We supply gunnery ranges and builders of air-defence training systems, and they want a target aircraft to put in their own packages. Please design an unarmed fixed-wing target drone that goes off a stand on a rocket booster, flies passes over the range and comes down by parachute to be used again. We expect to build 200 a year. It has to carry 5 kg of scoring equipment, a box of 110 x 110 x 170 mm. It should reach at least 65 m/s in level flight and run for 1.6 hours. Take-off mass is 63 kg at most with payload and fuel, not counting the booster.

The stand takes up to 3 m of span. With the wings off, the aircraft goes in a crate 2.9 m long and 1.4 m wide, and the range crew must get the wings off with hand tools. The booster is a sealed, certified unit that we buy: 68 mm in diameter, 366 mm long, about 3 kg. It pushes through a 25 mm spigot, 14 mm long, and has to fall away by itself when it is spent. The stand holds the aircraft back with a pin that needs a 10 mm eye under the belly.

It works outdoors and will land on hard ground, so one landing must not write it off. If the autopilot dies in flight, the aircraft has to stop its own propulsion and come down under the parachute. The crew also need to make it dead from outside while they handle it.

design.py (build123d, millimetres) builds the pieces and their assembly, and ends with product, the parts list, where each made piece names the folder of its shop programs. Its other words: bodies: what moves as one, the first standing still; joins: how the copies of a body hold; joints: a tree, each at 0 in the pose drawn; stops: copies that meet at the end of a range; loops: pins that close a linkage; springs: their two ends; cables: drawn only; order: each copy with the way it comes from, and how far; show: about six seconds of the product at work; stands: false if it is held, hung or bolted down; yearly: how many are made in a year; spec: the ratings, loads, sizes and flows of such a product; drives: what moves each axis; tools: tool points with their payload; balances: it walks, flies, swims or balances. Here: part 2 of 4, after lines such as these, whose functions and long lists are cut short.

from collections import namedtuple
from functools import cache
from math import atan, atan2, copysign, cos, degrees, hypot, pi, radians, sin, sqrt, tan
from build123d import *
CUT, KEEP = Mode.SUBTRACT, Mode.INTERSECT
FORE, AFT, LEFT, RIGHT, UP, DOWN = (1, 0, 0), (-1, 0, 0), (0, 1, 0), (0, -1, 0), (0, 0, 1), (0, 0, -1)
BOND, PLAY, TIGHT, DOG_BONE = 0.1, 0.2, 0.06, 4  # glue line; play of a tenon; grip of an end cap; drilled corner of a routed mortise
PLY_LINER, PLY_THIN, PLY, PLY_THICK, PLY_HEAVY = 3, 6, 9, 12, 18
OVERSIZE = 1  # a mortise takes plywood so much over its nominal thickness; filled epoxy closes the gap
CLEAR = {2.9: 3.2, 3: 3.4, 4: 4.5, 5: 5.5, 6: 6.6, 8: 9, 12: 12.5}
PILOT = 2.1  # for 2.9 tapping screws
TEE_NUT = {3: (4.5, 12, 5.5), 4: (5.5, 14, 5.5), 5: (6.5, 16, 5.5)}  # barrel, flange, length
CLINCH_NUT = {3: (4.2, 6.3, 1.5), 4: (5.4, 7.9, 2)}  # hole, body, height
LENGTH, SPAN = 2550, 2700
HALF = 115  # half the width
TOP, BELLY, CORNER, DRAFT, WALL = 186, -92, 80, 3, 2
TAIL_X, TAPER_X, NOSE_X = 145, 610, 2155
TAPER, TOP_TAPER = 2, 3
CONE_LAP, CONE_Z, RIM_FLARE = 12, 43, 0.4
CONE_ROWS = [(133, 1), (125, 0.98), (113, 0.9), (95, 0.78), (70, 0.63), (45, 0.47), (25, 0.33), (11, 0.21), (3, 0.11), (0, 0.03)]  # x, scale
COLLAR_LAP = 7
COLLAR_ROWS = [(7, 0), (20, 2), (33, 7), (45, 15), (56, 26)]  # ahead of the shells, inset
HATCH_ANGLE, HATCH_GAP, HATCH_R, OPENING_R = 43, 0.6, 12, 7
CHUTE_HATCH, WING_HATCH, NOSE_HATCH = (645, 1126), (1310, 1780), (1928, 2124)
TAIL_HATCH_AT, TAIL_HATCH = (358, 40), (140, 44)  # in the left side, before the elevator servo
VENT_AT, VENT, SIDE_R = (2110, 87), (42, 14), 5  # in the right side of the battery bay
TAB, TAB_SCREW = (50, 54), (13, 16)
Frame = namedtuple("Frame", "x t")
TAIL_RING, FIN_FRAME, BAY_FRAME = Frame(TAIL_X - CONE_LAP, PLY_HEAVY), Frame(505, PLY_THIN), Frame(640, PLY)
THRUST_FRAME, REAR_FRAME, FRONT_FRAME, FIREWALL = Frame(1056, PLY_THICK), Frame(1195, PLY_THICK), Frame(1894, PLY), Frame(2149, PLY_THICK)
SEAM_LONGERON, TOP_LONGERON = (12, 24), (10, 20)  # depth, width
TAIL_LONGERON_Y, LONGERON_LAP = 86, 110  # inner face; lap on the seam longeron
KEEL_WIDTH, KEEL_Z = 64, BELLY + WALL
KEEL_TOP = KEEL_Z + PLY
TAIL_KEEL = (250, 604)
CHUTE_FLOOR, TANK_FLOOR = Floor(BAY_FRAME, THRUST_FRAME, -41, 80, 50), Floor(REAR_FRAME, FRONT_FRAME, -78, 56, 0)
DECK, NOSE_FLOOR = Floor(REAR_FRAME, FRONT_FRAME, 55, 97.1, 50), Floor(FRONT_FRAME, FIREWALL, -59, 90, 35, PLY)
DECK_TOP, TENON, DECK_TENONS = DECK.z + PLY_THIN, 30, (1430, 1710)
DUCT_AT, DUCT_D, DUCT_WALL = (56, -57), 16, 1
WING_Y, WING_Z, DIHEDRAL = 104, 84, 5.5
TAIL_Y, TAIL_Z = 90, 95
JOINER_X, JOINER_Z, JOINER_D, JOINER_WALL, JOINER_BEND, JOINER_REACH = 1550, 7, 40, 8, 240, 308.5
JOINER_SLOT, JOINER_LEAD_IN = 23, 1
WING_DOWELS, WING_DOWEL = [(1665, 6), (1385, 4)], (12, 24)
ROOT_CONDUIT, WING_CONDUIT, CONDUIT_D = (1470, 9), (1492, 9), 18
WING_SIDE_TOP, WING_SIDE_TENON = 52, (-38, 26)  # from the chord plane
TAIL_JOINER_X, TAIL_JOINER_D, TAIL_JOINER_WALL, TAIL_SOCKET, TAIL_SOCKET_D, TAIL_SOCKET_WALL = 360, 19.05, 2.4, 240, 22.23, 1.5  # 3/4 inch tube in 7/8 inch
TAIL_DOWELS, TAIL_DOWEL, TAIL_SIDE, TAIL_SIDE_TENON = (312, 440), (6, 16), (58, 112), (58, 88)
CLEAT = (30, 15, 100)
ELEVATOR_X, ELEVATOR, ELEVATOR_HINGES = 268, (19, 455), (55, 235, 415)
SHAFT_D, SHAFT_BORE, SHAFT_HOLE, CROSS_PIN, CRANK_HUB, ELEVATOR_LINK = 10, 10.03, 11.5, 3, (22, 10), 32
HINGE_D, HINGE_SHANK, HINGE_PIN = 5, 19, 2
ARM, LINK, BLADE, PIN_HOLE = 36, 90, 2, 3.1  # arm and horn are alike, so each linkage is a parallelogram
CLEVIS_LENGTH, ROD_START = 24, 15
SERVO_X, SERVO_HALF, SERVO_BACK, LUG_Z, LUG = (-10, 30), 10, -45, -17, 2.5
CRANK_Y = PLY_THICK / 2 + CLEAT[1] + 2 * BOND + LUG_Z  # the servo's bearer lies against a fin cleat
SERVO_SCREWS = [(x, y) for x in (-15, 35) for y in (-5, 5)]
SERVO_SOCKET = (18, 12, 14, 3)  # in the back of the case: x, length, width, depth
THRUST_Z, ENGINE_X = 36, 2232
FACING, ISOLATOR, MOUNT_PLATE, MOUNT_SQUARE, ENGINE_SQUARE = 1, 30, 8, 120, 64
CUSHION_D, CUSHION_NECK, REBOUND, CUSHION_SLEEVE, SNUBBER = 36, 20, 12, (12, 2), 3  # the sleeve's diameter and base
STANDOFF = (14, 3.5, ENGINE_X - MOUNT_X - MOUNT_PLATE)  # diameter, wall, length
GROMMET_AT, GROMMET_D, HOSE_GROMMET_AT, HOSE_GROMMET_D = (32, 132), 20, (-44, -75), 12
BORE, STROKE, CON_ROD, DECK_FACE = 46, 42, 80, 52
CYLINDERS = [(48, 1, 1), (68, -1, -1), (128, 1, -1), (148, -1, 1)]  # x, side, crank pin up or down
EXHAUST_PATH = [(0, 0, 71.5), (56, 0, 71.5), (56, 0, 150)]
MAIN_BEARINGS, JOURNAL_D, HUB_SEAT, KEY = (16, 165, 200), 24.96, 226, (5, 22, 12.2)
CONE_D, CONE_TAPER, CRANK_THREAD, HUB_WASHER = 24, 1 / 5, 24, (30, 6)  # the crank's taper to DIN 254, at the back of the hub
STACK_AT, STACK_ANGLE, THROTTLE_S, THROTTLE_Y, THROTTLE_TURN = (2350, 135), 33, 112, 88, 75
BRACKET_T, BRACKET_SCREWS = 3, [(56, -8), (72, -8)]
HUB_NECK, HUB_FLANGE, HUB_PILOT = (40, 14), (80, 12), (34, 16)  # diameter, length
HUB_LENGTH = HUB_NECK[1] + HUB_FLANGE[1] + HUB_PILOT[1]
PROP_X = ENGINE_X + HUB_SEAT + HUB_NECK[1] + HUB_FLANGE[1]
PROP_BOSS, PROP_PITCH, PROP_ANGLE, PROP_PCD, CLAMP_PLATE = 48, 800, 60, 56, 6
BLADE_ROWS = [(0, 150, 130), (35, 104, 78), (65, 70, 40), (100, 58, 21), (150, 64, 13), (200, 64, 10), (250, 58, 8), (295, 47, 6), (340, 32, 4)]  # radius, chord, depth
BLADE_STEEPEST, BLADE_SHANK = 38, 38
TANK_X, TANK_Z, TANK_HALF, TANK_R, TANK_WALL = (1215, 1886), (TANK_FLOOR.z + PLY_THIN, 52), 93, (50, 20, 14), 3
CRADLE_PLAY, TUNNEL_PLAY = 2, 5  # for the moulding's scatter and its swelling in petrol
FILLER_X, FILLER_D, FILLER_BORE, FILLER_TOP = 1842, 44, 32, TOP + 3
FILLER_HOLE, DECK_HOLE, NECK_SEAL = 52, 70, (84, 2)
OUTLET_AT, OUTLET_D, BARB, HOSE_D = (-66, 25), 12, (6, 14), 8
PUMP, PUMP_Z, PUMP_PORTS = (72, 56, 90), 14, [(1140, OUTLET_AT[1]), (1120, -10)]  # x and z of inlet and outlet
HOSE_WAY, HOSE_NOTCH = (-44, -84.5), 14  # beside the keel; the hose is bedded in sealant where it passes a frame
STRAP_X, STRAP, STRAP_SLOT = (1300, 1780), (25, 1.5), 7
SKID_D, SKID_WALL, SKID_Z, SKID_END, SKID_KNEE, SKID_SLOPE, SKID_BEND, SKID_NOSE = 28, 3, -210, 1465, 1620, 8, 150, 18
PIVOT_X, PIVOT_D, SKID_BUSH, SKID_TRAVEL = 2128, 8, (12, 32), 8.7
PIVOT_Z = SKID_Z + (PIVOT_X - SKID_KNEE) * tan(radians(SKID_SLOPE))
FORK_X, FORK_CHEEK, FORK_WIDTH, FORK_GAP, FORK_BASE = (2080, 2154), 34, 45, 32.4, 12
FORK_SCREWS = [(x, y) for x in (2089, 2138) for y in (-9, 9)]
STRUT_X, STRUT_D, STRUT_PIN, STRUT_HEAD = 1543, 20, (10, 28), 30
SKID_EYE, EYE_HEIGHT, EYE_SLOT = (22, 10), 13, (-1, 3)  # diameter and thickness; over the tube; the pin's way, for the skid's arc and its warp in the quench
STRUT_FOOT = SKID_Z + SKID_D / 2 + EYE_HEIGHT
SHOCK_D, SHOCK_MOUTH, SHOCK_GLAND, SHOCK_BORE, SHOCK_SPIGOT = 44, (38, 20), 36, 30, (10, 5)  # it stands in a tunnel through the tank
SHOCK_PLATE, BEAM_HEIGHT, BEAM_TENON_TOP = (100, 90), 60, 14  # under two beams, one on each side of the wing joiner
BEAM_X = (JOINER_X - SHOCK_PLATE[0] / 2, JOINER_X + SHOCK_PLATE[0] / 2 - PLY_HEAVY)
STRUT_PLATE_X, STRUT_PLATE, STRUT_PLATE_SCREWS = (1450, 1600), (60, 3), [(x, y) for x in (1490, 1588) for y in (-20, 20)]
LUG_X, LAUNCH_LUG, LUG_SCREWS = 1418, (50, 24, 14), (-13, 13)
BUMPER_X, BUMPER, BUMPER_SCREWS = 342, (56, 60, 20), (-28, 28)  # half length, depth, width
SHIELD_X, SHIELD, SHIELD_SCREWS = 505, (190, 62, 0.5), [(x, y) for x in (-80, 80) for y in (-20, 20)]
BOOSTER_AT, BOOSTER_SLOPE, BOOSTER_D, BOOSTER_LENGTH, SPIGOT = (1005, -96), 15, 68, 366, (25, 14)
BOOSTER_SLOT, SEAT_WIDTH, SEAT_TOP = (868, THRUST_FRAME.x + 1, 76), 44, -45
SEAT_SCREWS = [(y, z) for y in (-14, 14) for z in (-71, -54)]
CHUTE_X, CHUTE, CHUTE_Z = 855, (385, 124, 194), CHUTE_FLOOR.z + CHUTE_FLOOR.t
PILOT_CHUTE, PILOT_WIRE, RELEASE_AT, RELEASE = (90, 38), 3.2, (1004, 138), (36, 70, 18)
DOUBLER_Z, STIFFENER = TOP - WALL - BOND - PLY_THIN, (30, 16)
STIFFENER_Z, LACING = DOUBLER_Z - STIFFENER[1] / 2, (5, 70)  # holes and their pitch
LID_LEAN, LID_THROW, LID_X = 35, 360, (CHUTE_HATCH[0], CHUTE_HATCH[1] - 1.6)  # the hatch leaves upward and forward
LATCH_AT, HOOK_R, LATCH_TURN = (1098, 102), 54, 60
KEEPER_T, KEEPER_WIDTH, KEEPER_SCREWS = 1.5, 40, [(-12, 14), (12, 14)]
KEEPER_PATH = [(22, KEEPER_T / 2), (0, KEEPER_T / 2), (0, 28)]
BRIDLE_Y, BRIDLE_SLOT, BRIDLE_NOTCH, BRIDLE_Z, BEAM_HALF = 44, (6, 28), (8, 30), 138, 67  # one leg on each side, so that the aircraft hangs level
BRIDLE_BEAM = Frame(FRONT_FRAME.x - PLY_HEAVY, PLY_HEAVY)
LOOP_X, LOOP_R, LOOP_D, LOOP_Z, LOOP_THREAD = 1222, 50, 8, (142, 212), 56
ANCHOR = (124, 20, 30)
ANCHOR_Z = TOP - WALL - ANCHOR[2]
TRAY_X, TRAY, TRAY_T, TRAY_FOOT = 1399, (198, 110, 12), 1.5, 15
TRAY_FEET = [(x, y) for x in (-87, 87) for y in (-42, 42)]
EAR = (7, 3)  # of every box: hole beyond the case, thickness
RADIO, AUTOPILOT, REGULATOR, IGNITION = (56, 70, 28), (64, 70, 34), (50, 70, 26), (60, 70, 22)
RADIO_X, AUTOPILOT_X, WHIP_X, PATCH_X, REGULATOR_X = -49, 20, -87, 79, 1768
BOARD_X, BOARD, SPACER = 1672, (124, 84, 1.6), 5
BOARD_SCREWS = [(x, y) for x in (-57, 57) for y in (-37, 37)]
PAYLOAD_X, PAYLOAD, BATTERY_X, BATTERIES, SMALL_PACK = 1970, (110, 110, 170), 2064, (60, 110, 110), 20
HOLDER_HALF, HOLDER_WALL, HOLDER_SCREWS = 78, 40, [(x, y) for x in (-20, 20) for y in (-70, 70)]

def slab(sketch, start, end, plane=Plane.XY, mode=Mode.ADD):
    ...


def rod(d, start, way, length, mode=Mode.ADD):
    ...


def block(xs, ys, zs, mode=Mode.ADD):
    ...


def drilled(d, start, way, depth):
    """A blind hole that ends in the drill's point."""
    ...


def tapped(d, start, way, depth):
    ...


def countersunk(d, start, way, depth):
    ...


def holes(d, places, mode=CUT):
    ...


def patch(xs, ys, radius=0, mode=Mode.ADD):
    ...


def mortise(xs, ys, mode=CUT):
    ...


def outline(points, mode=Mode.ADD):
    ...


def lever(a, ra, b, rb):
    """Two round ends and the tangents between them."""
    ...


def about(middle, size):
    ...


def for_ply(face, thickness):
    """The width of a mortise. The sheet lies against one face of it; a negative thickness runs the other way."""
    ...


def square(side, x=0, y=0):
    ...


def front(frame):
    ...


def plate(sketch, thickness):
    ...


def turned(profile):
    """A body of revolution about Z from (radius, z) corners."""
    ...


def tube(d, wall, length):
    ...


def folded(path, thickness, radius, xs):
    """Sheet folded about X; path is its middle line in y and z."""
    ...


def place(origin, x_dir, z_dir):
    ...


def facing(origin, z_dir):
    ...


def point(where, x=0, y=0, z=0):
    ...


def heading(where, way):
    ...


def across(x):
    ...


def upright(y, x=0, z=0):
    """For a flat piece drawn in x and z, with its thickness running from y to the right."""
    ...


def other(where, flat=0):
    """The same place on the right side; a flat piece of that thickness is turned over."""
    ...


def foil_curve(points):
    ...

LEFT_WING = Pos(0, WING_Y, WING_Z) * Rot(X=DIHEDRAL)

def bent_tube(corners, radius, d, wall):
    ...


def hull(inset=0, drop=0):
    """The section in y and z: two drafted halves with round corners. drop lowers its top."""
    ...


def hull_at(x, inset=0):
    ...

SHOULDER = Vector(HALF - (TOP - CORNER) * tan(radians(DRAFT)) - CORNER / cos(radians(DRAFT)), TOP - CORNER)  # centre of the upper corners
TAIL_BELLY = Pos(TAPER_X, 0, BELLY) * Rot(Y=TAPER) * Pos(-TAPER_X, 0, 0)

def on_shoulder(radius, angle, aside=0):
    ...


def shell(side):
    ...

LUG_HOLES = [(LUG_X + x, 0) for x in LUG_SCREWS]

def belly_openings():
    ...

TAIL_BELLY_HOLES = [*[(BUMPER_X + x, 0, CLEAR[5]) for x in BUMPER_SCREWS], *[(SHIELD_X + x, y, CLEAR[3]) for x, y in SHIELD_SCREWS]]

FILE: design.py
def make_lower_shell():
    with BuildPart() as part:
        add(shell(-1))
        slab(belly_openings(), BELLY - 1, BELLY + 10, mode=CUT)
        for x, y, d in TAIL_BELLY_HOLES:
            rod(d, point(TAIL_BELLY, x, y, -1), heading(TAIL_BELLY, UP), 5, CUT)
    return part.part


def leaning(rows, k):
    """The slope of a table of (x, size) at row k, in radians."""
    (x0, a), (x1, b) = rows[max(k - 1, 0)], rows[min(k + 1, len(rows) - 1)]
    return atan2(abs(b - a), abs(x1 - x0))


def cone_body(wall=0, past=0):
    """The tail cone, or with a wall the room in it, which runs past its rim."""
    base = hull_at(TAIL_X)
    mean = sum(tuple(base.bounding_box().size)) / 4
    rows = [(x, k * mean) for x, k in CONE_ROWS]
    with BuildPart() as body:
        for k, (x, radius) in enumerate(rows):
            lean = leaning(rows, k) if k else 0
            with BuildSketch(Plane.YZ.offset(x + wall * sin(lean))):
                add(hull_at(TAIL_X, wall * cos(lean) * mean / radius))
                scale(by=radius / mean, about=(0, CONE_Z, 0))
        loft()
        loft([Plane.YZ.offset(TAIL_X - CONE_LAP + run) * hull_at(TAIL_X, wall - RIM_FLARE * run / CONE_LAP) for run in (0, CONE_LAP + past)], ruled=True)
    return body.part


def cone_screws():
    """Two above, two below, and between those the screw of the tail rest."""
    box, lean = hull_at(TAIL_X, -RIM_FLARE * 2 / 3).bounding_box(), RIM_FLARE / CONE_LAP
    return [facing((TAIL_X - CONE_LAP / 3, y, z), (-lean, 0, way)) for z, way, ys in ((box.max.Y, 1, (-20, 20)), (box.min.Y, -1, (-20, 20, 0))) for y in ys]


def make_tail_cone():
    with BuildPart() as cone:
        add(cone_body())
        add(cone_body(WALL, 1), mode=CUT)
        with Locations(*cone_screws()):
            Cylinder(CLEAR[3] / 2, 8, mode=CUT)
    return cone.part


def collar_body(wall=0, past=0):
    """Drawn from the front edge of the shells; the room runs past both ends."""
    rows = COLLAR_ROWS + [(COLLAR_ROWS[-1][0] + 6, COLLAR_ROWS[-1][1] + 8)] * bool(past)
    with BuildPart() as body:
        loft([Plane.YZ.offset(x) * hull(inset + wall / cos(leaning(rows, k) if k else 0)) for k, (x, inset) in enumerate(rows)])
        loft([Plane.YZ.offset(COLLAR_LAP - run) * hull(wall - RIM_FLARE * run / COLLAR_LAP) for run in (0, COLLAR_LAP + past)], ruled=True)
    return body.part


def make_nose_collar():
    with BuildPart() as collar:
        add(collar_body())
        add(collar_body(WALL, 1), mode=CUT)
    return collar.part


def tab_screws(xs):
    return [(x, y) for x in (xs[0] + TAB_SCREW[0], xs[1] - TAB_SCREW[0]) for y in about(0, 2 * TAB_SCREW[1])]


KEEPER_SEAT = place((LATCH_AT[0], 0, DOUBLER_Z), RIGHT, DOWN)
LID_SCREWS = [tuple(point(KEEPER_SEAT, *p))[:2] for p in KEEPER_SCREWS]
TAIL_HATCH_SCREWS = tab_screws(about(0, TAIL_HATCH[0]))


def hatch_holes(screws):
    with BuildSketch() as openings:
        holes(CLEAR[4], screws, Mode.ADD)
    return openings.sketch


def hatch(xs, screws):
    edge = on_shoulder(2 * CORNER, HATCH_ANGLE)
    with BuildPart() as lid:
        with BuildSketch(Plane.YZ.offset(xs[0] + HATCH_GAP)):
            add(hull())
            add(hull(WALL), mode=CUT)
            outline([(SHOULDER.X, SHOULDER.Y), edge, (-edge[0], edge[1]), (-SHOULDER.X, SHOULDER.Y)], KEEP)
        extrude(amount=xs[1] - xs[0] - 2 * HATCH_GAP)
        fillet([e for e in lid.edges() if abs(e.length - WALL) < 0.05], HATCH_R)
        slab(hatch_holes(screws), TOP - WALL, TOP, mode=CUT)
    return lid.part


def make_parachute_hatch():
    return hatch(LID_X, LID_SCREWS)


def make_equipment_hatch():
    return hatch(WING_HATCH, tab_screws(WING_HATCH))


def make_nose_hatch():
    return hatch(NOSE_HATCH, tab_screws(NOSE_HATCH))


def make_tail_hatch():
    with BuildSketch() as lid:
        RectangleRounded(*(size - 2 * HATCH_GAP for size in TAIL_HATCH), SIDE_R)
        holes(CLEAR[4], TAIL_HATCH_SCREWS)
    return plate(lid.sketch, WALL)


def make_nose_vent():
    """A louvre whose slots open aft, so that the slipstream draws air out of the battery bay."""
    with BuildPart() as vent:
        with BuildSketch():
            RectangleRounded(*(size + 6 for size in VENT), SIDE_R + 3)
        extrude(amount=1.5)
        with BuildSketch():
            RectangleRounded(*(size - 2 * HATCH_GAP for size in VENT), SIDE_R)
        extrude(amount=-8)
        with Locations((0, 0, -3)), GridLocations(8, 0, 4, 1):
            Box(4, VENT[1] - 6, 20, rotation=(0, -35, 0), mode=CUT)
    return vent.part


def make_hatch_tab():
    with BuildSketch() as tab:
        RectangleRounded(*TAB, 4)
        holes(TEE_NUT[4][0], [(TAB_SCREW[0], y) for y in about(0, 2 * TAB_SCREW[1])])
    return plate(tab.sketch, PLY_THIN)


def make_hatch_doubler():
    """Ties the latch keeper to the stiffener of the parachute hatch."""
    with BuildSketch() as doubler:
        patch((front(BAY_FRAME) + 2, LATCH_AT[0] + 2), about(0, TAB[1]), 8)
        holes(CLEAR[4], LID_SCREWS)
    return plate(doubler.sketch, PLY_THIN)


STIFFENER_X = (front(BAY_FRAME) + PLAY, THRUST_FRAME.x - PLAY)


def make_hatch_stiffener():
    """Its ends are sawn askew. The rear one hooks under the bay frame for as long as the latch holds the front one down on the thrust frame."""
    width, depth = STIFFENER
    with BuildPart() as stiffener:
        with BuildSketch(Plane.XZ):
            outline([(x + side * depth / 2 * tan(radians(LID_LEAN)), side * depth / 2) for side in (-1, 1) for x in STIFFENER_X[::-side]])
            holes(LACING[0], [(x, 0) for x in about(CHUTE_X, LACING[1])])
        extrude(amount=width / 2, both=True)
    return stiffener.part


# Framework

def seam_section():
    """Its top is bevelled to the dihedral, for the centre box side to stand on."""
    (depth, width), outer = SEAM_LONGERON, HALF - WALL - BOND
    edge = outer - width / 2 * tan(radians(DRAFT))
    return [(outer - depth, -width / 2), (edge, -width / 2), (outer, 0), (edge, width / 2), (outer - depth, width / 2 - (edge - outer + depth) * tan(radians(DIHEDRAL)))]


def top_section():
    (depth, width), radius = TOP_LONGERON, CORNER - WALL - BOND / 2
    crown = [on_shoulder(sqrt(radius ** 2 - (k * width) ** 2), HATCH_ANGLE, k * width) for k in (1 / 2, 1 / 6, -1 / 6, -1 / 2)]
    return crown + [on_shoulder(radius - depth, HATCH_ANGLE, aside) for aside in about(0, width)]


def longeron(section):
    with BuildPart() as strip:
        with BuildSketch(Plane.YZ):
            outline(section)
        extrude(amount=(front(FIREWALL) - BAY_FRAME.x) / 2, both=True)
    return strip.part


def make_seam_longeron():
    return longeron(seam_section())


def make_top_longeron():
    return longeron(top_section())


def make_tail_longeron():
    """Closes the seam from the tail ring to the bay frame, and laps inside the seam longeron."""
    (inner, _), (edge, _) = seam_section()[:2]
    step, end = (BAY_FRAME.x - 4, inner - BOND), BAY_FRAME.x + LONGERON_LAP
    with BuildSketch() as plan:
        outline([(TAIL_RING.x, TAIL_LONGERON_Y), (end, TAIL_LONGERON_Y), (end, step[1]), step, (step[0], edge), (TAPER_X, edge),
                 (TAIL_RING.x, edge - (TAPER_X - TAIL_RING.x) * tan(radians(TAPER)))])
        fillet(plan.vertices().sort_by_distance(step)[0], 4)
    return plate(plan.sketch, SEAM_LONGERON[1])


def frame_blank(frame):
    """A frame's outline, with the notches and mortises of all that runs through it."""
    with BuildSketch() as cuts:
        patch((TAIL_LONGERON_Y if frame is BAY_FRAME else seam_section()[0][0], HALF), about(0, SEAM_LONGERON[1] + PLAY))
        inner, half = CORNER - WALL - BOND / 2 - TOP_LONGERON[0], (TOP_LONGERON[1] + PLAY) / 2
        outline([on_shoulder(r, HATCH_ANGLE, aside) for r, aside in ((inner, -half), (inner, half), (CORNER, half), (CORNER, -half))])
        for floor in (CHUTE_FLOOR, DECK, NOSE_FLOOR):
            if frame in floor[:2]:
                patch(about(floor.tenon_y, TENON + PLAY), for_ply(floor.z, floor.t))
        if frame in (REAR_FRAME, FRONT_FRAME):
            patch(about(0, KEEL_WIDTH + PLAY), (BELLY - 5, KEEL_TOP))
            with Locations(Pos(WING_Y, WING_Z) * Rot(Z=DIHEDRAL)):
                patch((-PLY, 20), (WING_SIDE_TENON[0] - PLAY / 2, WING_SIDE_TENON[1] + PLAY / 2))
        holes(DOG_BONE, cuts.vertices(), Mode.ADD)
    with BuildSketch() as blank:
        add(hull(WALL + (BOND if frame is FIREWALL else PLAY)))
        add(cuts.sketch, mode=CUT)
        add(cuts.sketch.rotate(Axis.Y, 180), mode=CUT)
    return blank.sketch


def tail_frame_blank(x):
    with BuildSketch() as blank:
        add(hull_at(x, WALL + 1.5 * BOND))
        for side in (1, -1):
            mortise((side * (TAIL_Y - PLY_THIN), side * HALF), (TAIL_SIDE_TENON[0] - PLAY / 2, TAIL_SIDE_TENON[1] + PLAY / 2))
            mortise((side * TAIL_LONGERON_Y, side * HALF), about(0, SEAM_LONGERON[1] + PLAY))
        if x > TAIL_KEEL[0]:
            patch(about(0, KEEL_WIDTH + PLAY), (BELLY, point(TAIL_BELLY, x, 0, WALL + PLY_THIN + BOND).Z), mode=CUT)
    return blank.sketch


def make_tail_ring():
    with BuildPart() as ring:
        with BuildSketch():
            add(tail_frame_blank(TAIL_X))
            patch((-74, 74), (-56, 142), 52, CUT)
        extrude(amount=TAIL_RING.t)
        for screw in cone_screws():
            seat = across(TAIL_RING.x).inverse() * screw
            drilled(PILOT, seat.position, heading(seat, DOWN), 14)
    return ring.part


ELEVATOR_CRANK = other(upright(CRANK_Y, ELEVATOR_X, TAIL_Z))
ELEVATOR_SERVO = ELEVATOR_CRANK * Pos(LINK * cos(radians(ELEVATOR_LINK)), LINK * sin(radians(ELEVATOR_LINK)))
LATCH_SERVO = upright(BLADE, *LATCH_AT) * Rot(Z=-90)
LATCH_PLATE_Z = LATCH_AT[1] - sum(SERVO_X) / 2


def servo_mortise(servo, z, thickness=PLY_THIN):
    mortise(for_ply(point(servo, z=LUG_Z).Y, thickness * heading(servo, DOWN).Y), about(z, TENON + PLAY))


def servo_window(pilot=PILOT):
    patch((SERVO_X[0] - PLAY, SERVO_X[1] + PLAY), about(0, 2 * (SERVO_HALF + PLAY)), mode=CUT)
    holes(pilot, SERVO_SCREWS)


def make_fin_frame():
    with BuildSketch() as frame:
        add(tail_frame_blank(FIN_FRAME.x))
        patch((-70, 70), (-58, 12), 30, CUT)
        for side in (1, -1):
            patch((side * TAIL_Y, side * HALF), about(TAIL_Z, 40), mode=CUT)
        holes(30, [(58, 60), (-52, 120), (52, 120)])
        servo_mortise(ELEVATOR_SERVO, ELEVATOR_SERVO.position.Z, PLY)
    return plate(frame.sketch, FIN_FRAME.t)


BUMPER_FRAME = Frame(BUMPER_X - PLY / 2, PLY)


def make_bumper_frame():
    """A half frame over the tail bumper, which leads its blow into the tail longerons and the shell."""
    with BuildSketch() as frame:
        add(tail_frame_blank(BUMPER_FRAME.x))
        patch((-HALF, HALF), (BELLY, 0), mode=KEEP)
        holes(DUCT_D, [(DUCT_AT[0], -25)])
    return plate(frame.sketch, BUMPER_FRAME.t)


def make_bay_frame():
    with BuildSketch() as frame:
        add(frame_blank(BAY_FRAME))
        holes(DUCT_D + PLAY, [DUCT_AT])
        holes(60, square(84, 0, 60))
        mortise(about(0, STIFFENER[0] + 2 * PLAY), (STIFFENER_Z - STIFFENER[1], STIFFENER_Z))
    return plate(frame.sketch, BAY_FRAME.t)


def make_thrust_frame():
    with BuildSketch() as frame:
        add(frame_blank(THRUST_FRAME))
        holes(DUCT_D + PLAY, [DUCT_AT])
        holes(CLEAR[6], SEAT_SCREWS)
        patch(about(0, PUMP[1] + 40), about(PUMP_Z, PUMP[0] + 6), 15, CUT)  # the fuel pump comes out this way
        patch(about(0, 2 * BRIDLE_Y + BRIDLE_NOTCH[1] + 2), (STIFFENER_Z, TOP + 10), 3, CUT)  # both legs of the bridle lie flat in this notch
        servo_mortise(LATCH_SERVO, LATCH_PLATE_Z)
    return plate(frame.sketch, THRUST_FRAME.t)


def make_rear_frame():
    with BuildSketch() as frame:
        add(frame_blank(REAR_FRAME))
        mortise(about(0, ANCHOR[1] + PLAY), (ANCHOR_Z - BOND, TOP + 10))
        holes(30, [(66, 88), OUTLET_AT])
        holes(HOSE_NOTCH, [HOSE_WAY])
        holes(PILOT, [(y, PUMP_Z) for _, y in ears(PUMP)])
        patch(about(-BRIDLE_Y, BRIDLE_SLOT[1]), (BRIDLE_Z - 20, BRIDLE_Z), 3, CUT)
        servo_mortise(LATCH_SERVO, LATCH_PLATE_Z)
    return plate(frame.sketch, REAR_FRAME.t)


def make_front_frame():
    with BuildSketch() as frame:
        add(frame_blank(FRONT_FRAME))
        patch((-80, 80), (74, BRIDLE_Z), 22, CUT)
        holes(HOSE_NOTCH, [HOSE_WAY])
    return plate(frame.sketch, FRONT_FRAME.t)


def make_bridle_beam():
    """Doubles the top of the front frame, and spreads the parachute's opening shock into the shell."""
    with BuildSketch() as beam:
        add(hull(WALL + PLAY))
        patch((-BEAM_HALF, BEAM_HALF), (BRIDLE_Z, TOP), mode=KEEP)
    return plate(beam.sketch, BRIDLE_BEAM.t)


def ears(size):
    return [(0, y) for y in about(0, size[1] + 2 * EAR[0])]


def firewall_holes(screw_hole):
    holes(CLEAR[8], square(MOUNT_SQUARE, 0, THRUST_Z))
    holes(GROMMET_D, [GROMMET_AT])
    holes(HOSE_GROMMET_D, [HOSE_GROMMET_AT])
    holes(screw_hole, [(y, THRUST_Z + z) for y, z in ears(IGNITION)])


def make_firewall():
    with BuildSketch() as frame:
        add(frame_blank(FIREWALL))
        firewall_holes(PILOT)
    return plate(frame.sketch, FIREWALL.t)


def make_firewall_facing():
    with BuildSketch() as sheet:
        add(hull(WALL + 1))
        firewall_holes(CLEAR[3])
    return plate(sheet.sketch, FACING)


def floor_blank(floor):
    patch((front(floor.rear), floor.front.x), about(0, 2 * floor.half))
    if floor.tenon_y:
        for y in about(0, 2 * floor.tenon_y):
            patch((floor.rear.x + 0.5, front(floor.front) - 0.5), about(y, TENON))


def make_parachute_floor():
    with BuildSketch() as floor:
        floor_blank(CHUTE_FLOOR)
        with Locations(((front(BAY_FRAME) + THRUST_FRAME.x) / 2, 0)), GridLocations(95, 0, 4, 1):
            Circle(32, mode=CUT)
    return plate(floor.sketch, PLY_THIN)


LINER_Y, LINER_TOP = top_section()[-2]


def make_bay_liner():
    """Lies inside the top longeron, so that the parachute's bag meets no ledge on its way out."""
    with BuildSketch() as liner:
        patch((front(BAY_FRAME), THRUST_FRAME.x), (CHUTE_Z, LINER_TOP + 4))
    return plate(liner.sketch, PLY_LINER)


def make_tank_floor():
    with BuildSketch() as floor:
        floor_blank(TANK_FLOOR)
        holes(SHOCK_D + 2, [(STRUT_X, 0)])
    return plate(floor.sketch, PLY_THIN)


def make_deck():
    """Bonded all round, it shuts the tank bay off from the electrics."""
    with BuildSketch() as deck:
        floor_blank(DECK)
        for x in DECK_TENONS:
            patch(about(x, TENON), (-WING_Y, WING_Y))
        holes(DECK_HOLE, [(FILLER_X, 0)])
        patch(about(JOINER_X, SHOCK_PLATE[0] + PLAY), about(0, SHOCK_PLATE[1] + PLAY), 5, CUT)
        holes(TEE_NUT[4][0], [(TRAY_X + x, y) for x, y in TRAY_FEET])
        holes(TEE_NUT[3][0], [(BOARD_X + x, y) for x, y in BOARD_SCREWS])
        holes(PILOT, [(REGULATOR_X + x, y) for x, y in ears(REGULATOR)])
    return plate(deck.sketch, PLY_THIN)


def holder_holes(d):
    holes(d, HOLDER_SCREWS)
    for y in about(0, PAYLOAD[1] + STRAP_SLOT):
        patch(about(0, STRAP[0] + 2), about(y, STRAP_SLOT), mode=CUT)


def make_nose_floor():
    with BuildSketch() as floor:
        floor_blank(NOSE_FLOOR)
        with Locations((PAYLOAD_X, 0), (BATTERY_X, 0)):
            holder_holes(PILOT)
    return plate(floor.sketch, NOSE_FLOOR.t)


def make_keel():
    with BuildSketch() as keel:
        patch((front(THRUST_FRAME), FIREWALL.x), about(0, KEEL_WIDTH))
        holes(TEE_NUT[5][0], FORK_SCREWS + LUG_HOLES)
        holes(TEE_NUT[4][0], STRUT_PLATE_SCREWS)
        holes(SHOCK_D + PLAY, [(STRUT_X, 0)])
    return plate(keel.sketch, PLY)


def make_tail_keel():
    with BuildSketch() as keel:
        patch(TAIL_KEEL, about(0, KEEL_WIDTH), 6)
        holes(CLEAR[5], [(BUMPER_X + x, 0) for x in BUMPER_SCREWS])
        holes(PILOT, [(SHIELD_X + x, y) for x, y in SHIELD_SCREWS])
    return plate(keel.sketch, PLY_THIN)


def over_chord(y, z):
    """The height of a point of the fuselage over the wing's chord plane."""
    return point(LEFT_WING.inverse(), 0, y, z).Z


def make_centre_box_side():
    """One side of the wing box, square to the wing, and the fuselage's shear web. The dowels carry the lift; the bent joiner, threaded through the slots, carries the bending."""
    with BuildSketch() as side:
        patch((front(REAR_FRAME), FRONT_FRAME.x), (over_chord(*seam_section()[3]) + BOND, WING_SIDE_TOP))
        patch((REAR_FRAME.x, front(FRONT_FRAME)), WING_SIDE_TENON)
        with Locations((JOINER_X, JOINER_Z)):
            SlotCenterToCenter(JOINER_SLOT, JOINER_D + 0.6, rotation=90, mode=CUT)
        for x in DECK_TENONS:
            patch(about(x, TENON + 2 * PLAY), (over_chord(WING_Y, DECK.z) - PLAY / 2, over_chord(DECK.half, DECK_TOP) + OVERSIZE), mode=CUT)
        for x in BEAM_X:
            patch(for_ply(x, PLY_HEAVY), (over_chord(WING_Y + 3, DECK_TOP) - PLAY, BEAM_TENON_TOP + BOND), mode=CUT)
        holes(WING_DOWEL[0] + PLAY, WING_DOWELS)
        holes(CONDUIT_D, [ROOT_CONDUIT])
    return plate(side.sketch, PLY)


def make_landing_beam():
    """Stands on the deck over the shock absorber's plate, with a tenon in each centre box side."""
    end, corner, shoulder = (tuple(point(LEFT_WING, 0, y, BEAM_TENON_TOP + z))[1:] for y, z in ((0, 0), (-PLY, 0), (-PLY, 6)))
    half = [(end[0] + (end[1] - DECK_TOP) * tan(radians(DIHEDRAL)), DECK_TOP), end, corner, shoulder, (SHOCK_PLATE[1] / 2, DECK_TOP + BEAM_HEIGHT)]
    with BuildSketch() as beam:
        outline(half + [(-y, z) for y, z in half[::-1]])
        holes(DOG_BONE, [corner, (-corner[0], corner[1])])
    return plate(beam.sketch, PLY_HEAVY)


def make_shock_plate():
    with BuildSketch() as seat:
        RectangleRounded(*SHOCK_PLATE, 5)
        holes(SHOCK_SPIGOT[0] + 2 * PLAY, [(STRUT_X - JOINER_X, 0)])
    return plate(seat.sketch, DECK.t)


def make_tail_box_side():
    with BuildSketch() as side:
        patch((ELEVATOR_X - 24, FIN_FRAME.x), TAIL_SIDE)
        patch((TAIL_RING.x, front(FIN_FRAME)), TAIL_SIDE_TENON)
        holes(TAIL_JOINER_D + PLAY, [(TAIL_JOINER_X, TAIL_Z)])
        holes(TAIL_DOWEL[0] + PLAY, [(x, TAIL_Z) for x in TAIL_DOWELS])
        holes(SHAFT_D + 2.1, [(ELEVATOR_X, TAIL_Z)])
    return plate(side.sketch, PLY_THIN)


def make_elevator_bearer():
    reach = FIN_FRAME.x - ELEVATOR_SERVO.position.X
    with BuildSketch() as bearer:
        outline([(-28, 22), (reach, 30), (reach, -70), (reach - CLEAT[0], -70), (30, -22), (-28, -22)])
        patch((reach, reach + FIN_FRAME.t), about(0, TENON))
        servo_window()
    return plate(bearer.sketch, PLY)


def make_latch_bearer():
    middle = sum(SERVO_X) / 2
    with BuildSketch() as bearer:
        patch(about(middle, 76), (front(THRUST_FRAME) - LATCH_AT[0], REAR_FRAME.x - LATCH_AT[0]))
        patch(about(middle, TENON), (THRUST_FRAME.x - LATCH_AT[0], front(REAR_FRAME) - LATCH_AT[0]))
        servo_window()
    return plate(bearer.sketch, PLY_THIN)


def make_cable_duct():
    return tube(DUCT_D, DUCT_WALL, front(THRUST_FRAME) - BAY_FRAME.x)


# Fuel

def tank_section(inset=0):
    with BuildSketch() as section:
        patch(about(0, 2 * (TANK_HALF - inset)), (TANK_Z[0] + inset, TANK_Z[1] - inset))
        fillet(section.vertices().group_by(Axis.Y)[0], TANK_R[0] - inset)
        fillet(section.vertices().group_by(Axis.Y)[-1], TANK_R[1] - inset)
    return section.sketch


def tank_body(inset=0):
    """With its filler neck, and a tunnel for the shock absorber."""
    waist, lean = SHOCK_D / 2 + TUNNEL_PLAY + inset, tan(radians(DRAFT))
    tunnel = turned([(0, BELLY), (waist - BELLY * lean, BELLY), (waist, 0), (waist + DECK.z * lean, DECK.z), (0, DECK.z)])
    with BuildPart() as body:
        slab(tank_section(inset), TANK_X[0] + inset, TANK_X[1] - inset, Plane.YZ)
        fillet([e for face in body.faces().filter_by(Axis.X) for e in face.edges()], TANK_R[2] - inset)
        rod(FILLER_D - 2 * inset, (FILLER_X, 0, 0), UP, FILLER_TOP - inset)
        add(Pos(STRUT_X, 0) * tunnel, mode=CUT)
        for x, radius in ((FILLER_X, 6 + inset), (STRUT_X, 9 - inset)):
            rims = [e for e in body.edges().filter_by(GeomType.CIRCLE) if e.is_closed and abs(e.arc_center.X - x) < 1]
            fillet([e for e in rims if 1 < abs(e.arc_center.Z) < 100], radius)
    return body.part


def make_fuel_tank():
    with BuildPart() as tank:
        add(tank_body())
        add(tank_body(TANK_WALL), mode=CUT)
        rod(FILLER_BORE, (FILLER_X, 0, TOP - 5), UP, 10, CUT)
        rod(OUTLET_D, (TANK_X[0], *OUTLET_AT), FORE, 2 * TANK_WALL, CUT)
    return tank.part


def make_tank_cradle():
    """It stops short of the keel, so that the hose passes and the bay drains."""
    with BuildSketch() as cradle:
        add(hull(WALL + PLAY))
        patch((HOSE_D / 2 + 1 - HOSE_WAY[0], HALF), (BELLY, -SEAM_LONGERON[1] / 2 - BOND), mode=KEEP)
        add(tank_section(-CRADLE_PLAY), mode=CUT)
        patch((0, TANK_FLOOR.half + PLAY), (TANK_FLOOR.z, 0), mode=CUT)
    return plate(cradle.sketch, PLY)


# Engine mount and propeller

def make_mount_plate():
    """Each eye is held between two cushions on a through bolt, so the engine stays on if the rubber fails."""
    with BuildPart() as mount:
        with BuildSketch() as spider:
            for corner in square(MOUNT_SQUARE):
                lever((0, 0), 26, corner, CUSHION_D / 2 + 1)
            fillet([v for v in spider.vertices() if hypot(v.X, v.Y) < 50], 12)
            holes(CUSHION_NECK, square(MOUNT_SQUARE))
            Circle(16, mode=CUT)
        extrude(amount=MOUNT_PLATE)
        for x, y in square(ENGINE_SQUARE):
            countersunk(6, (x, y, 0), UP, MOUNT_PLATE)
    return mount.part


def make_mount_standoff():
    return tube(*STANDOFF)


PROP_BOLTS = [(PROP_PCD / 2 * cos(k * pi / 3), PROP_PCD / 2 * sin(k * pi / 3)) for k in range(6)]


def hub_profile():
    (neck, a), (flange, b), (pilot, _) = ((d / 2, length) for d, length in (HUB_NECK, HUB_FLANGE, HUB_PILOT))
    return [(neck - 0.5, 0), (neck, 0.5), (neck, a - 4), (neck + 4, a), (flange - 0.5, a), (flange, a + 0.5), (flange, a + b - 0.5), (flange - 0.5, a + b),
            (pilot, a + b), (pilot, HUB_LENGTH - 1), (pilot - 1, HUB_LENGTH)]


def taper_at(z):
    """The radius of the crank's taper, so far ahead of the hub's back."""
    return (CONE_D - CONE_TAPER * z) / 2


def make_drive_hub():
    """The nut draws it onto the taper, which carries the torque; the key only clocks it."""
    with BuildPart() as hub:
        add(turned([*hub_profile(), (taper_at(HUB_LENGTH), HUB_LENGTH), (taper_at(0), 0)]))
        block((0, KEY[2]), about(0, KEY[0]), (0, HUB_LENGTH), CUT)  # keyway to DIN 6885
        for x, y in PROP_BOLTS:
            rod(6, (x, y, 0), UP, HUB_LENGTH, CUT)
    return hub.part


def clamp_profile():
    height, rim = LENGTH - PROP_X - PROP_BOSS, HUB_FLANGE[0] / 2
    return [(rim - 0.5, 0), (rim, 0.5), (rim, CLAMP_PLATE - 1), (rim - 1, CLAMP_PLATE), (20, CLAMP_PLATE), (15, height - 3), (9, height)]


def make_clamp_plate():
    with BuildPart() as clamp:
        add(turned([(0, 0), *clamp_profile(), (0, clamp_profile()[-1][1])]))
        for x, y in PROP_BOLTS:
            rod(CLEAR[6], (x, y, 0), UP, CLAMP_PLATE, CUT)
    return clamp.part


def boss_outline():
    """The round boss, running out into the shanks of the blades."""
    with BuildSketch() as boss:
        Circle(HUB_FLANGE[0] / 2)
        for way in (1, -1):
            outline([(way * x, side * (BLADE_SHANK / 2 + x / 8)) for side in (1, -1) for x in (0, 400)[::side]])
        fillet([v for v in boss.vertices() if abs(v.X) < HUB_FLANGE[0] / 2], 30)
    return boss.sketch


def make_propeller():
    """Right-handed, about Z, with its blades along X."""
    shape = [(-0.5, 0.05), (-0.25, 0.33), (0, 0.53), (0.2, 0.58), (0.4, 0.42), (0.5, 0), (0.4, -0.33), (0.2, -0.42), (0, -0.38), (-0.25, -0.24), (-0.5, -0.05)]
    with BuildPart() as blade:
        for radius, chord, depth in BLADE_ROWS:
            angle = min(atan2(PROP_PITCH, 2 * pi * radius), radians(BLADE_STEEPEST))
            points = [(u * chord, v * (max(depth, 10) if u == -0.5 else depth)) for u, v in shape]
            with BuildSketch(Plane((radius, 0, PROP_BOSS / 2), x_dir=(0, cos(angle), sin(angle)), z_dir=FORE)):
                with BuildLine():
                    foil_curve(points)
                    Line(points[0], points[-1])
                make_face()
        loft()
    with BuildPart() as propeller:
        with PolarLocations(0, 2):
            add(blade.part)
        slab(boss_outline(), 0, PROP_BOSS, mode=KEEP)
        rod(HUB_PILOT[0] + PLAY / 2, (0, 0, 0), UP, PROP_BOSS, CUT)
        for x, y in PROP_BOLTS:
            rod(CLEAR[6], (x, y, 0), UP, PROP_BOSS, CUT)
    return propeller.part


# Skid and belly fittings

SKID_WAY = Vector(cos(radians(SKID_SLOPE)), 0, sin(radians(SKID_SLOPE)))
SKID_TIP = Vector(PIVOT_X, 0, PIVOT_Z) + SKID_WAY * SKID_NOSE
SKID_PATH = [(SKID_END, 0, SKID_Z), (SKID_KNEE, 0, SKID_Z), SKID_TIP]

def make_skid():
    with BuildPart() as skid:
        add(bent_tube(SKID_PATH, SKID_BEND, SKID_D, SKID_WALL))
        rod(SKID_BUSH[0] + PLAY, (PIVOT_X, -SKID_D, PIVOT_Z), LEFT, 2 * SKID_D, CUT)
    return skid.part


def make_skid_bush():
    return tube(SKID_BUSH[0], (SKID_BUSH[0] - PIVOT_D) / 2, SKID_BUSH[1])


def make_skid_eye():
    """Welded on top of the skid; drawn in x and z about the strut's pin."""
    (d, thickness), (rear, fore) = SKID_EYE, EYE_SLOT
    with BuildSketch() as eye:
        patch((rear - d / 2, fore + d / 2), (-EYE_HEIGHT, 0))
        with Locations(((rear + fore) / 2, 0)):
            SlotCenterToCenter(fore - rear, d)
            SlotCenterToCenter(fore - rear, STRUT_PIN[0] + PLAY, mode=CUT)
    return plate(eye.sketch, thickness)


def make_strut_plate():
    """Keeps the shock absorber in its tunnel and ends the skid's stroke. With it off, the shock absorber comes out from below."""
    with BuildSketch() as guide:
        patch(STRUT_PLATE_X, about(0, STRUT_PLATE[0]), 10)
        holes(SHOCK_MOUTH[0], [(STRUT_X, 0)])
        holes(CLEAR[4], STRUT_PLATE_SCREWS)
    return plate(guide.sketch, STRUT_PLATE[1])


def make_skid_fork():
    """Drawn in x and z about the pivot."""
    rear, fore, top = FORK_X[0] - PIVOT_X, FORK_X[1] - PIVOT_X, BELLY - PIVOT_Z
    with BuildPart() as fork:
        with BuildSketch() as side:
            lever((0, 0), 11, (fore - FORK_CHEEK / 2, top + 8), FORK_CHEEK / 2)
            patch((-50, 50), (top, top + 50), mode=CUT)
            patch((rear, 0), (top - FORK_BASE, top))
            fillet(side.vertices().sort_by_distance((-10, top - FORK_BASE))[0], 10)
            Circle(PIVOT_D / 2, mode=CUT)
        extrude(amount=FORK_WIDTH / 2, both=True)
        block((-50, 50), (-20, top - FORK_BASE), about(0, FORK_GAP), CUT)
        for x, y in FORK_SCREWS:
            rod(CLEAR[5], (x - PIVOT_X, top, y), RIGHT, FORK_BASE, CUT)
    return fork.part


def make_launch_lug():
    """The stand's hold-back pin passes through its eye."""
    length, depth, width = LAUNCH_LUG
    with BuildPart() as lug:
        with BuildSketch() as side:
            patch(about(0, length), (-depth, 0))
            fillet(side.vertices().group_by(Axis.Y)[0], 6)
            holes(10, [(0, -13)])
        extrude(amount=width / 2, both=True)
        for x in LUG_SCREWS:
            countersunk(5, (x, -depth, 0), LEFT, depth)
    return lug.part


def make_tail_bumper():
    half, depth, width = BUMPER
    with BuildPart() as bumper:
        with BuildSketch():
            lever((0, 25), half + 3, (-10, 36 - depth), 36)
            patch((-100, 100), (0, 100), mode=CUT)
        extrude(amount=width / 2, both=True)
        for x in BUMPER_SCREWS:
            tapped(5, (x, 0, 0), RIGHT, 14)
    return bumper.part


def make_heat_shield():
    with BuildSketch() as shield:
        RectangleRounded(*SHIELD[:2], 8)
        holes(CLEAR[3], SHIELD_SCREWS)
    return plate(shield.sketch, SHIELD[2])


BOOSTER_WAY = Vector(-cos(radians(BOOSTER_SLOPE)), -sin(radians(BOOSTER_SLOPE)))  # in x and z, toward the nozzle


def make_booster_seat():
    """An open socket, drawn in x and z about its mouth; the spent booster falls out of it."""
    face = Vector(-BOOSTER_WAY.Y, BOOSTER_WAY.X)
    wall, top, belly = THRUST_FRAME.x - BOOSTER_AT[0], SEAT_TOP - BOOSTER_AT[1], BELLY - BOOSTER_AT[1]
    with BuildPart() as seat:
        with BuildSketch():
            outline([tuple(face * 20)[:2], tuple(face * 20 - BOOSTER_WAY * 28)[:2], (wall, belly), (wall, top), (wall - 24, top), tuple(face * -22)[:2]])
        extrude(amount=SEAT_WIDTH / 2, both=True)
        drilled(SPIGOT[0], (0, 0, 0), -BOOSTER_WAY, SPIGOT[1] + 1)
        for y, z in SEAT_SCREWS:
            tapped(6, (wall, z - BOOSTER_AT[1], y), AFT, 14)
    return seat.part


# Parachute release

def make_latch_hook():
    """Screwed flat on a servo arm. It bears on an arc about the shaft, so the hatch's pull cannot turn it; the ramp at its tip draws the hatch down."""
    with BuildSketch() as hook:
        Circle(HOOK_R + 7)
        Circle(HOOK_R, mode=CUT)
        patch((0, 70), (-9, 16), mode=KEEP)
        outline([(HOOK_R - 0.5, -1), (HOOK_R + 1.5, -10), (HOOK_R - 3, -10)], CUT)
        outline([(20, 0), (ARM + 4, 0), (ARM + 8, 7), (HOOK_R + 2, 7), (HOOK_R + 2, 16), (ARM, 16)])
        lever((0, 0), 7, (ARM, 0), 6)
        holes(CLEAR[2.9], [(0, 0), (ARM, 0)])
    return plate(hook.sketch, BLADE)


def make_latch_keeper():
    sill = DOUBLER_Z - LATCH_AT[1] - HOOK_R + 0.1
    with BuildPart() as keeper:
        folded(KEEPER_PATH, KEEPER_T, KEEPER_T, about(0, KEEPER_WIDTH))
        block((-5, 5), (-2, 2), (sill - 10, sill), CUT)
        for x, y in KEEPER_SCREWS:
            rod(CLINCH_NUT[4][0], (x, y, 0), UP, KEEPER_T, CUT)
    return keeper.part


def make_spine_loop():
    foot, spring = LOOP_Z
    with BuildPart() as loop:
        with BuildLine(Plane.XZ):
            Line((-LOOP_R, foot), (-LOOP_R, spring))
            ThreePointArc((-LOOP_R, spring), (0, spring + LOOP_R), (LOOP_R, spring))
            Line((LOOP_R, spring), (LOOP_R, foot))
        with BuildSketch(Plane((-LOOP_R, 0, foot))):
            Circle(LOOP_D / 2)
        sweep()
    return loop.part


def make_anchor_bar():
    with BuildSketch() as bar:
        Rectangle(*ANCHOR[:2])
        holes(CLEAR[LOOP_D], [(-LOOP_R, 0), (LOOP_R, 0)])
    return plate(bar.sketch, ANCHOR[2])


# Trays and board

def channel(width, height):
    """The middle line of a tray that is so wide inside."""
    half = (width + TRAY_T) / 2
    return [(-half, height), (-half, TRAY_T / 2), (half, TRAY_T / 2), (half, height)]


TRAY_NUTS = [(at + x, y) for at, size in ((RADIO_X, RADIO), (AUTOPILOT_X, AUTOPILOT)) for x, y in ears(size)]


def make_electronics_tray():
    with BuildPart() as tray:
        folded(channel(*TRAY[1:]), TRAY_T, TRAY_T, about(0, TRAY[0]))
        with BuildSketch():
            holes(CLEAR[4], TRAY_FEET, Mode.ADD)
            holes(CLINCH_NUT[3][0], TRAY_NUTS, Mode.ADD)
            holes(CLEAR[8], [(WHIP_X, 0), (PATCH_X, 0)], Mode.ADD)
        extrude(amount=TRAY_T, mode=CUT)
    return tray.part


def holder_path(load):
    return channel(load[0] + PLAY, HOLDER_WALL)


def holder(load):
    """Lies across the nose floor, with a wall before and behind its load."""
    with BuildPart() as tray:
        folded(holder_path(load), TRAY_T, TRAY_T, about(0, 2 * HOLDER_HALF))
        with BuildSketch(Plane.XY.rotated((0, 0, 90))):
            Rectangle(300, 300)
            holder_holes(CLEAR[3])
        extrude(amount=HOLDER_WALL, mode=KEEP)
    return tray.part


def make_payload_tray():
    return holder(PAYLOAD)


def make_battery_tray():
    return holder(BATTERIES)


def make_power_board():
    with BuildSketch() as board:
        Rectangle(*BOARD[:2])
        holes(CLEAR[2.9], BOARD_SCREWS)
    return plate(board.sketch, BOARD[2])


# The bought engine: a 280 cc flat-four two-stroke, drawn from the rear of its crankcase

ENGINE = Pos(ENGINE_X, 0, THRUST_Z)
STACK = place((STACK_AT[0], 0, STACK_AT[1]), (-cos(radians(STACK_ANGLE)), 0, sin(radians(STACK_ANGLE))), LEFT)
BRACKET_Y = THROTTLE_Y + LUG_Z - BRACKET_T
WRIST = sqrt(CON_ROD ** 2 - (STROKE / 2) ** 2)


def make_crankcase():
    with BuildPart() as case:
        with BuildSketch(Plane.YZ):
            RectangleRounded(2 * DECK_FACE, 96, 18)
        extrude(amount=186)
        with Locations(facing((186, 0, 0), FORE)):
            Cone(42, 30, 36, align=(Align.CENTER, Align.CENTER, Align.MIN))
        block((8, 180), (-5, 5), (-56, 0))  # bolted joint of the halves
        rod(7, (52, 0, -50), (-0.12, 0, -1), 96)  # drain pipe
        rod(14, (204, 0, 0), DOWN, 46)  # ignition pickup
        rod(80, (33, 0, 0), FORE, 130, CUT)
        rod(25.2, (12, 0, 0), FORE, 220, CUT)
        for x in MAIN_BEARINGS:
            rod(52, (x, 0, 0), FORE, 15, CUT)
        for x, side, _ in CYLINDERS:
            rod(BORE + 1, (x, 0, 0), (0, side, 0), DECK_FACE, CUT)
        for y, z in square(ENGINE_SQUARE):
            rod(6, (0, y, z), FORE, 18, CUT)
    return case.part


def make_cylinder():
    """Along Z from the crankshaft, with its exhaust port along X. The elbow blows outward, clear of the fuselage."""
    with BuildPart() as cylinder:
        with BuildSketch(Plane.XY.offset(DECK_FACE)):
            RectangleRounded(60, 70, 8)
        extrude(amount=8)
        rod(56, (0, 0, DECK_FACE), UP, 82)
        with BuildSketch(*[Plane.XY.offset(83 + 7 * k) for k in range(8)]):
            RectangleRounded(84, 76, 22)
        extrude(amount=2)
        for x in (-30, -22, -14, 14, 22, 30):
            block(about(x, 2.5), about(0, 84 - abs(x)), (134, 150))
        for x in (-23, 23):
            for y in (-28, 28):
                rod(9, (x, y, DECK_FACE + 8), UP, 5)
        add(bent_tube(EXHAUST_PATH, 18, 22, 2))
        rod(18, EXHAUST_PATH[0], FORE, 32, CUT)
        rod(BORE, (0, 0, DECK_FACE), UP, 76, CUT)
        rod(10, (0, 0, 120), UP, 20, CUT)
    return cylinder.part


def make_spark_plug():
    return turned([(0, 128), (5, 128), (5, 134), (9, 134), (9, 143), (7, 143), (7, 150), (10, 150), (10, 172), (7, 176), (0, 176)])


def make_crankshaft():
    behind, ahead = (CONE_D - JOURNAL_D) / CONE_TAPER, HUB_LENGTH - 2
    with BuildPart() as crank:
        for start, end in ((14, 35), (81, 115), (161, HUB_SEAT + behind)):
            rod(JOURNAL_D, (start, 0, 0), FORE, end - start)
        for x, _, throw in CYLINDERS:
            rod(18, (x - 7, 0, throw * STROKE / 2), FORE, 14)
            for web in (x - 13, x + 7):
                rod(66, (web, 0, 0), FORE, 6)
        with Locations(facing((HUB_SEAT + behind, 0, 0), FORE)):
            Cone(taper_at(behind), taper_at(ahead), ahead - behind, align=(Align.CENTER, Align.CENTER, Align.MIN))
        rod(12, (HUB_SEAT, 0, 0), FORE, HUB_LENGTH + CRANK_THREAD)
        block(about(HUB_SEAT + HUB_LENGTH / 2, KEY[1]), about(0, KEY[0] - 0.02), (0, KEY[2] - 0.3))
    return crank.part


def make_connecting_rod():
    with BuildPart() as link:
        with BuildSketch():
            lever((0, 0), 7, (CON_ROD, 0), 5)
            Circle(14)
            holes(18, [(CON_ROD, 0)], Mode.ADD)
            holes(18.06, [(0, 0)])
            holes(12.06, [(CON_ROD, 0)])
        extrude(amount=6.9, both=True)
    return link.part


def make_piston():
    with BuildPart() as piston:
        rod(BORE - 0.1, (0, 0, -20), UP, 44)
        block((-17, 17), (-7.2, 7.2), (-20, 16), CUT)
        rod(12, (0, -10, 0), LEFT, 20)
    return piston.part


def make_carburettor():
    """With its manifold and air cleaner, along X up the stack."""
    with BuildPart() as stack:
        rod(36, (-10, 0, 0), FORE, 100)
        block(about(THROTTLE_S, 46), (-19, 19), (-22, 22))
        for start in (40, 82):
            rod(46, (start, 0, 0), FORE, 7)
        rod(28, (THROTTLE_S, 0, 0), FORE, 50)
        rod(40, (158, 0, 0), FORE, 38)
        rod(38, (THROTTLE_S, 0, 0), RIGHT, 28)  # cover of the metering diaphragm
        rod(8, (THROTTLE_S + 12, 0, 0), LEFT, 28)  # mixture needle
        rod(7, (THROTTLE_S, -8, 0), DOWN, 34)  # fuel inlet
        rod(14, (THROTTLE_S, 0, 0), UP, THROTTLE_Y - 5)
        for x, y in BRACKET_SCREWS:
            rod(11, (x, y, 0), UP, BRACKET_Y)
            rod(4, (x, y, BRACKET_Y), DOWN, 10, CUT)
        with BuildSketch(Plane(STACK.inverse() * ENGINE * upright(0))) as manifold:
            outline([(72, 48), (182, 48), (184, 88), (134, 126), (96, 104)])
            fillet(manifold.vertices().sort_by(Axis.Y)[2:], 12)
        extrude(amount=24, both=True)
        rod(6.1, (THROTTLE_S, 0, 0), UP, THROTTLE_Y, CUT)
        rod(10.2, (THROTTLE_S, 0, -0.1), UP, 4.2, CUT)
    return stack.part


def make_throttle_lever():
    with BuildPart() as part:
        with BuildSketch():
            lever((0, 0), 6, (ARM, 0), 4)
            holes(PIN_HOLE, [(ARM, 0)])
        extrude(amount=BLADE / 2, both=True)
        rod(6, (0, 0, 0), DOWN, THROTTLE_Y)
        rod(10, (0, 0, -THROTTLE_Y), UP, 4)
    return part.part


# Other bought units

def make_booster():
    """The outside of a sealed unit, from its shoulder to its nozzle. Its spigot tapers, so that it cannot jam as it tips away."""
    r, spigot, end = BOOSTER_D / 2, SPIGOT[0] / 2 - 0.15, BOOSTER_LENGTH
    return turned([(0, -SPIGOT[1]), (spigot - 4, -SPIGOT[1]), (spigot, -3), (spigot, 0), (r - 4, 0), (r, 4), (r, end - 75), (r + 3, end - 75),
                   (r + 3, end - 48), (18, end - 26), (23, end), (20, end), (17, end - 8), (0, end - 8)])


def make_shock_absorber():
    """From its mouth at the belly to the spigot on its top."""
    length = DECK.z - BELLY
    with BuildPart() as body:
        add(stepped((SHOCK_D, length), SHOCK_SPIGOT))
        chamfer([face.outer_wire().edge() for face in body.faces().filter_by(Axis.Z).sort_by(Axis.Z)[1:]], 1)
        add(stepped(SHOCK_MOUTH, (STRUT_D + 0.06, SHOCK_GLAND - SHOCK_MOUTH[1]), (SHOCK_BORE, length - SHOCK_GLAND - 8)), mode=CUT)
    return body.part


def make_skid_strut():
    """The shock absorber's rod, from the pin of its forked head to its piston."""
    with BuildPart() as strut:
        add(stepped((STRUT_HEAD, 30), (STRUT_D, BELLY + SHOCK_GLAND - STRUT_FOOT - 20), (SHOCK_BORE - 0.1, 12), start=-10))
        block(about(0, STRUT_HEAD), about(0, SKID_EYE[1] + 0.6), (-10, SKID_EYE[0] / 2 + 2), CUT)
        rod(STRUT_PIN[0] - 0.02, (0, -STRUT_HEAD, 0), LEFT, 2 * STRUT_HEAD, CUT)
    return strut.part


PILOT_CHUTE_Z = DOUBLER_Z - STIFFENER[1] - PILOT_CHUTE[1]


def make_parachute():
    """Packed, with a pocket for the pilot chute and a ledge for the ground release."""
    with BuildPart() as bag:
        add(pack(CHUTE, 25))
        rod(PILOT_CHUTE[0] + 2, (0, 0, PILOT_CHUTE_Z - CHUTE_Z), UP, PILOT_CHUTE[1], CUT)
        block((RELEASE_AT[0] - CHUTE_X - RELEASE[0] / 2 - 1, CHUTE[0]), (-HALF, HALF), (RELEASE_AT[1] - CHUTE_Z, CHUTE[2]), CUT)
    return bag.part


PUMP_PLACE = place((REAR_FRAME.x, 0, PUMP_Z), UP, AFT)
PUMP_BARBS = [facing((x, -PUMP[1] / 2, z), RIGHT) for x, z in PUMP_PORTS]


def make_fuel_pump():
    """Its header tank feeds the engine for two minutes while the pickup draws air."""
    with BuildPart() as pump:
        add(eared_box(PUMP))
        with Locations(*[PUMP_PLACE.inverse() * barb for barb in PUMP_BARBS]):
            add(stepped(BARB, bore=4))
    return pump.part


def make_servo_case():
    with BuildPart() as case:
        block(SERVO_X, about(0, 2 * SERVO_HALF), (SERVO_BACK, -7))
        fillet(case.edges().filter_by(Axis.Z), 1.5)
        block((SERVO_X[0] - 9, SERVO_X[1] + 9), (-9, 9), (LUG_Z, LUG_Z + LUG))
        block(about(*SERVO_SOCKET[:2]), about(0, SERVO_SOCKET[2]), (SERVO_BACK, SERVO_BACK + SERVO_SOCKET[3]), CUT)
        rod(14, (0, 0, -7), UP, 1.5)
        rod(6.1, (0, 0, -16), UP, 12, CUT)
        rod(12.1, (0, 0, -16.1), UP, 4.2, CUT)
        for x, y in SERVO_SCREWS:
            rod(CLEAR[3], (x, y, LUG_Z), UP, LUG, CUT)
    return case.part


def spline():
    with BuildSketch() as teeth:
        outline([((2.95 - 0.25 * (k % 2)) * cos(k * pi / 25), (2.95 - 0.25 * (k % 2)) * sin(k * pi / 25)) for k in range(50)])
    return teeth.sketch


def make_servo_output():
    with BuildPart() as shaft:
        rod(6, (0, 0, -16), UP, 11)
        rod(12, (0, 0, -16), UP, 4)
        slab(spline(), -5, -1)
        rod(3, (0, 0, -1), DOWN, 9, CUT)
    return shaft.part


def make_servo_arm():
    with BuildPart() as arm:
        with BuildSketch():
            lever((0, 0), 6, (ARM, 0), 4)
            holes(PIN_HOLE, [(0, 0), (ARM, 0)])
        extrude(amount=BLADE / 2, both=True)
        rod(12, (0, 0, -1), DOWN, 3.8)
        slab(spline(), -5, -1, mode=CUT)
    return arm.part


def make_clevis():
    with BuildPart() as clevis:
        block((-4, 15), (-4, 4), (-4, 4))
        fillet(clevis.edges().filter_by(Axis.Z).group_by(Axis.X)[0], 3)
        rod(7.5, (15, 0, 0), FORE, CLEVIS_LENGTH - 15)
        block((-5, 12), (-5, 5), about(0, BLADE + 0.4), CUT)
        rod(3.05, (0, 0, -5), UP, 10, CUT)
        rod(4, (12, 0, 0), FORE, 20, CUT)
    return clevis.part


def clevis_pin(d, grip, groove, clip):
    """Headed, with a groove for a DIN 6799 clip."""
    r, end = d / 2 - 0.02, -grip - clip - 0.05
    return turned([(0, d / 3), (0.85 * d, d / 3), (0.85 * d, 0), (r, 0), (r, -grip), (groove / 2, -grip), (groove / 2, end), (r, end), (r, end - 1), (r - 0.4, end - 1.5), (0, end - 1.5)])


def e_clip(groove, outside, thickness):
    with BuildSketch() as clip:
        Circle(outside / 2)
        Circle(groove / 2, mode=CUT)
        patch((0, outside), about(0, 0.8 * groove), mode=CUT)
    return plate(clip.sketch, thickness)


def make_hinge_fork():
    d = HINGE_D - 0.1
    with BuildPart() as fork:
        rod(d, (0, 0, 0), FORE, HINGE_SHANK)
        block((-1, 2), (-3, 3), (-3, 3), CUT)
        block((0, 2.5), (-1.7, 1.7), (-1.2, 1.2))
        rod(3.4, (0, -1.7, 0), LEFT, 3.4)
        block((-2, 1.9), (-0.8, 0.8), (-3, 3), CUT)
        rod(HINGE_PIN, (0, -1.7, 0), LEFT, 3.4)
    return fork.part


def make_hinge_tongue():
    with BuildPart() as tongue:
        rod(HINGE_D - 0.1, (-2, 0, 0), AFT, HINGE_SHANK - 2)
        block((-2.5, 0), (-0.7, 0.7), (-1.2, 1.2))
        rod(3.4, (0, -0.7, 0), LEFT, 1.4)
        rod(HINGE_PIN + 0.06, (0, -1, 0), LEFT, 2, CUT)
    return tongue.part


def pack(size, radius):
    with BuildPart() as part:
        Box(*size, align=(Align.CENTER, Align.CENTER, Align.MIN))
        fillet(part.edges(), radius)
    return part.part


def eared_box(size):
    with BuildPart() as box:
        with BuildSketch():
            RectangleRounded(*size[:2], 4)
        extrude(amount=size[2])
        chamfer(box.edges().group_by(Axis.Z)[-1], 1)
        with BuildSketch():
            RectangleRounded(20, size[1] + 4 * EAR[0], 4)
            holes(CLEAR[3], ears(size))
        extrude(amount=EAR[1])
    return box.part


def strap(inside, buckle_z):
    side = inside.bounding_box().min.X - STRAP[1] / 2
    with BuildPart() as band:
        with BuildSketch(Plane.YZ):
            add(inside)
            offset(amount=STRAP[1])
            add(inside, mode=CUT)
        extrude(amount=STRAP[0] / 2, both=True)
        block(about(0, STRAP[0] + 6), (side - 6.5, side), about(buckle_z, 20))
    return band.part


def make_tank_strap():
    """Round the tank and under its floor."""
    y, z = TANK_HALF - TANK_R[0] * (1 - sin(radians(45))), TANK_Z[0] + TANK_R[0] * (1 - cos(radians(45)))
    with BuildSketch() as inside:
        add(tank_section())
        outline([(-y, z), (-TANK_FLOOR.half - 1, TANK_FLOOR.z), (TANK_FLOOR.half + 1, TANK_FLOOR.z), (y, z)])
    return strap(inside.sketch, -23)
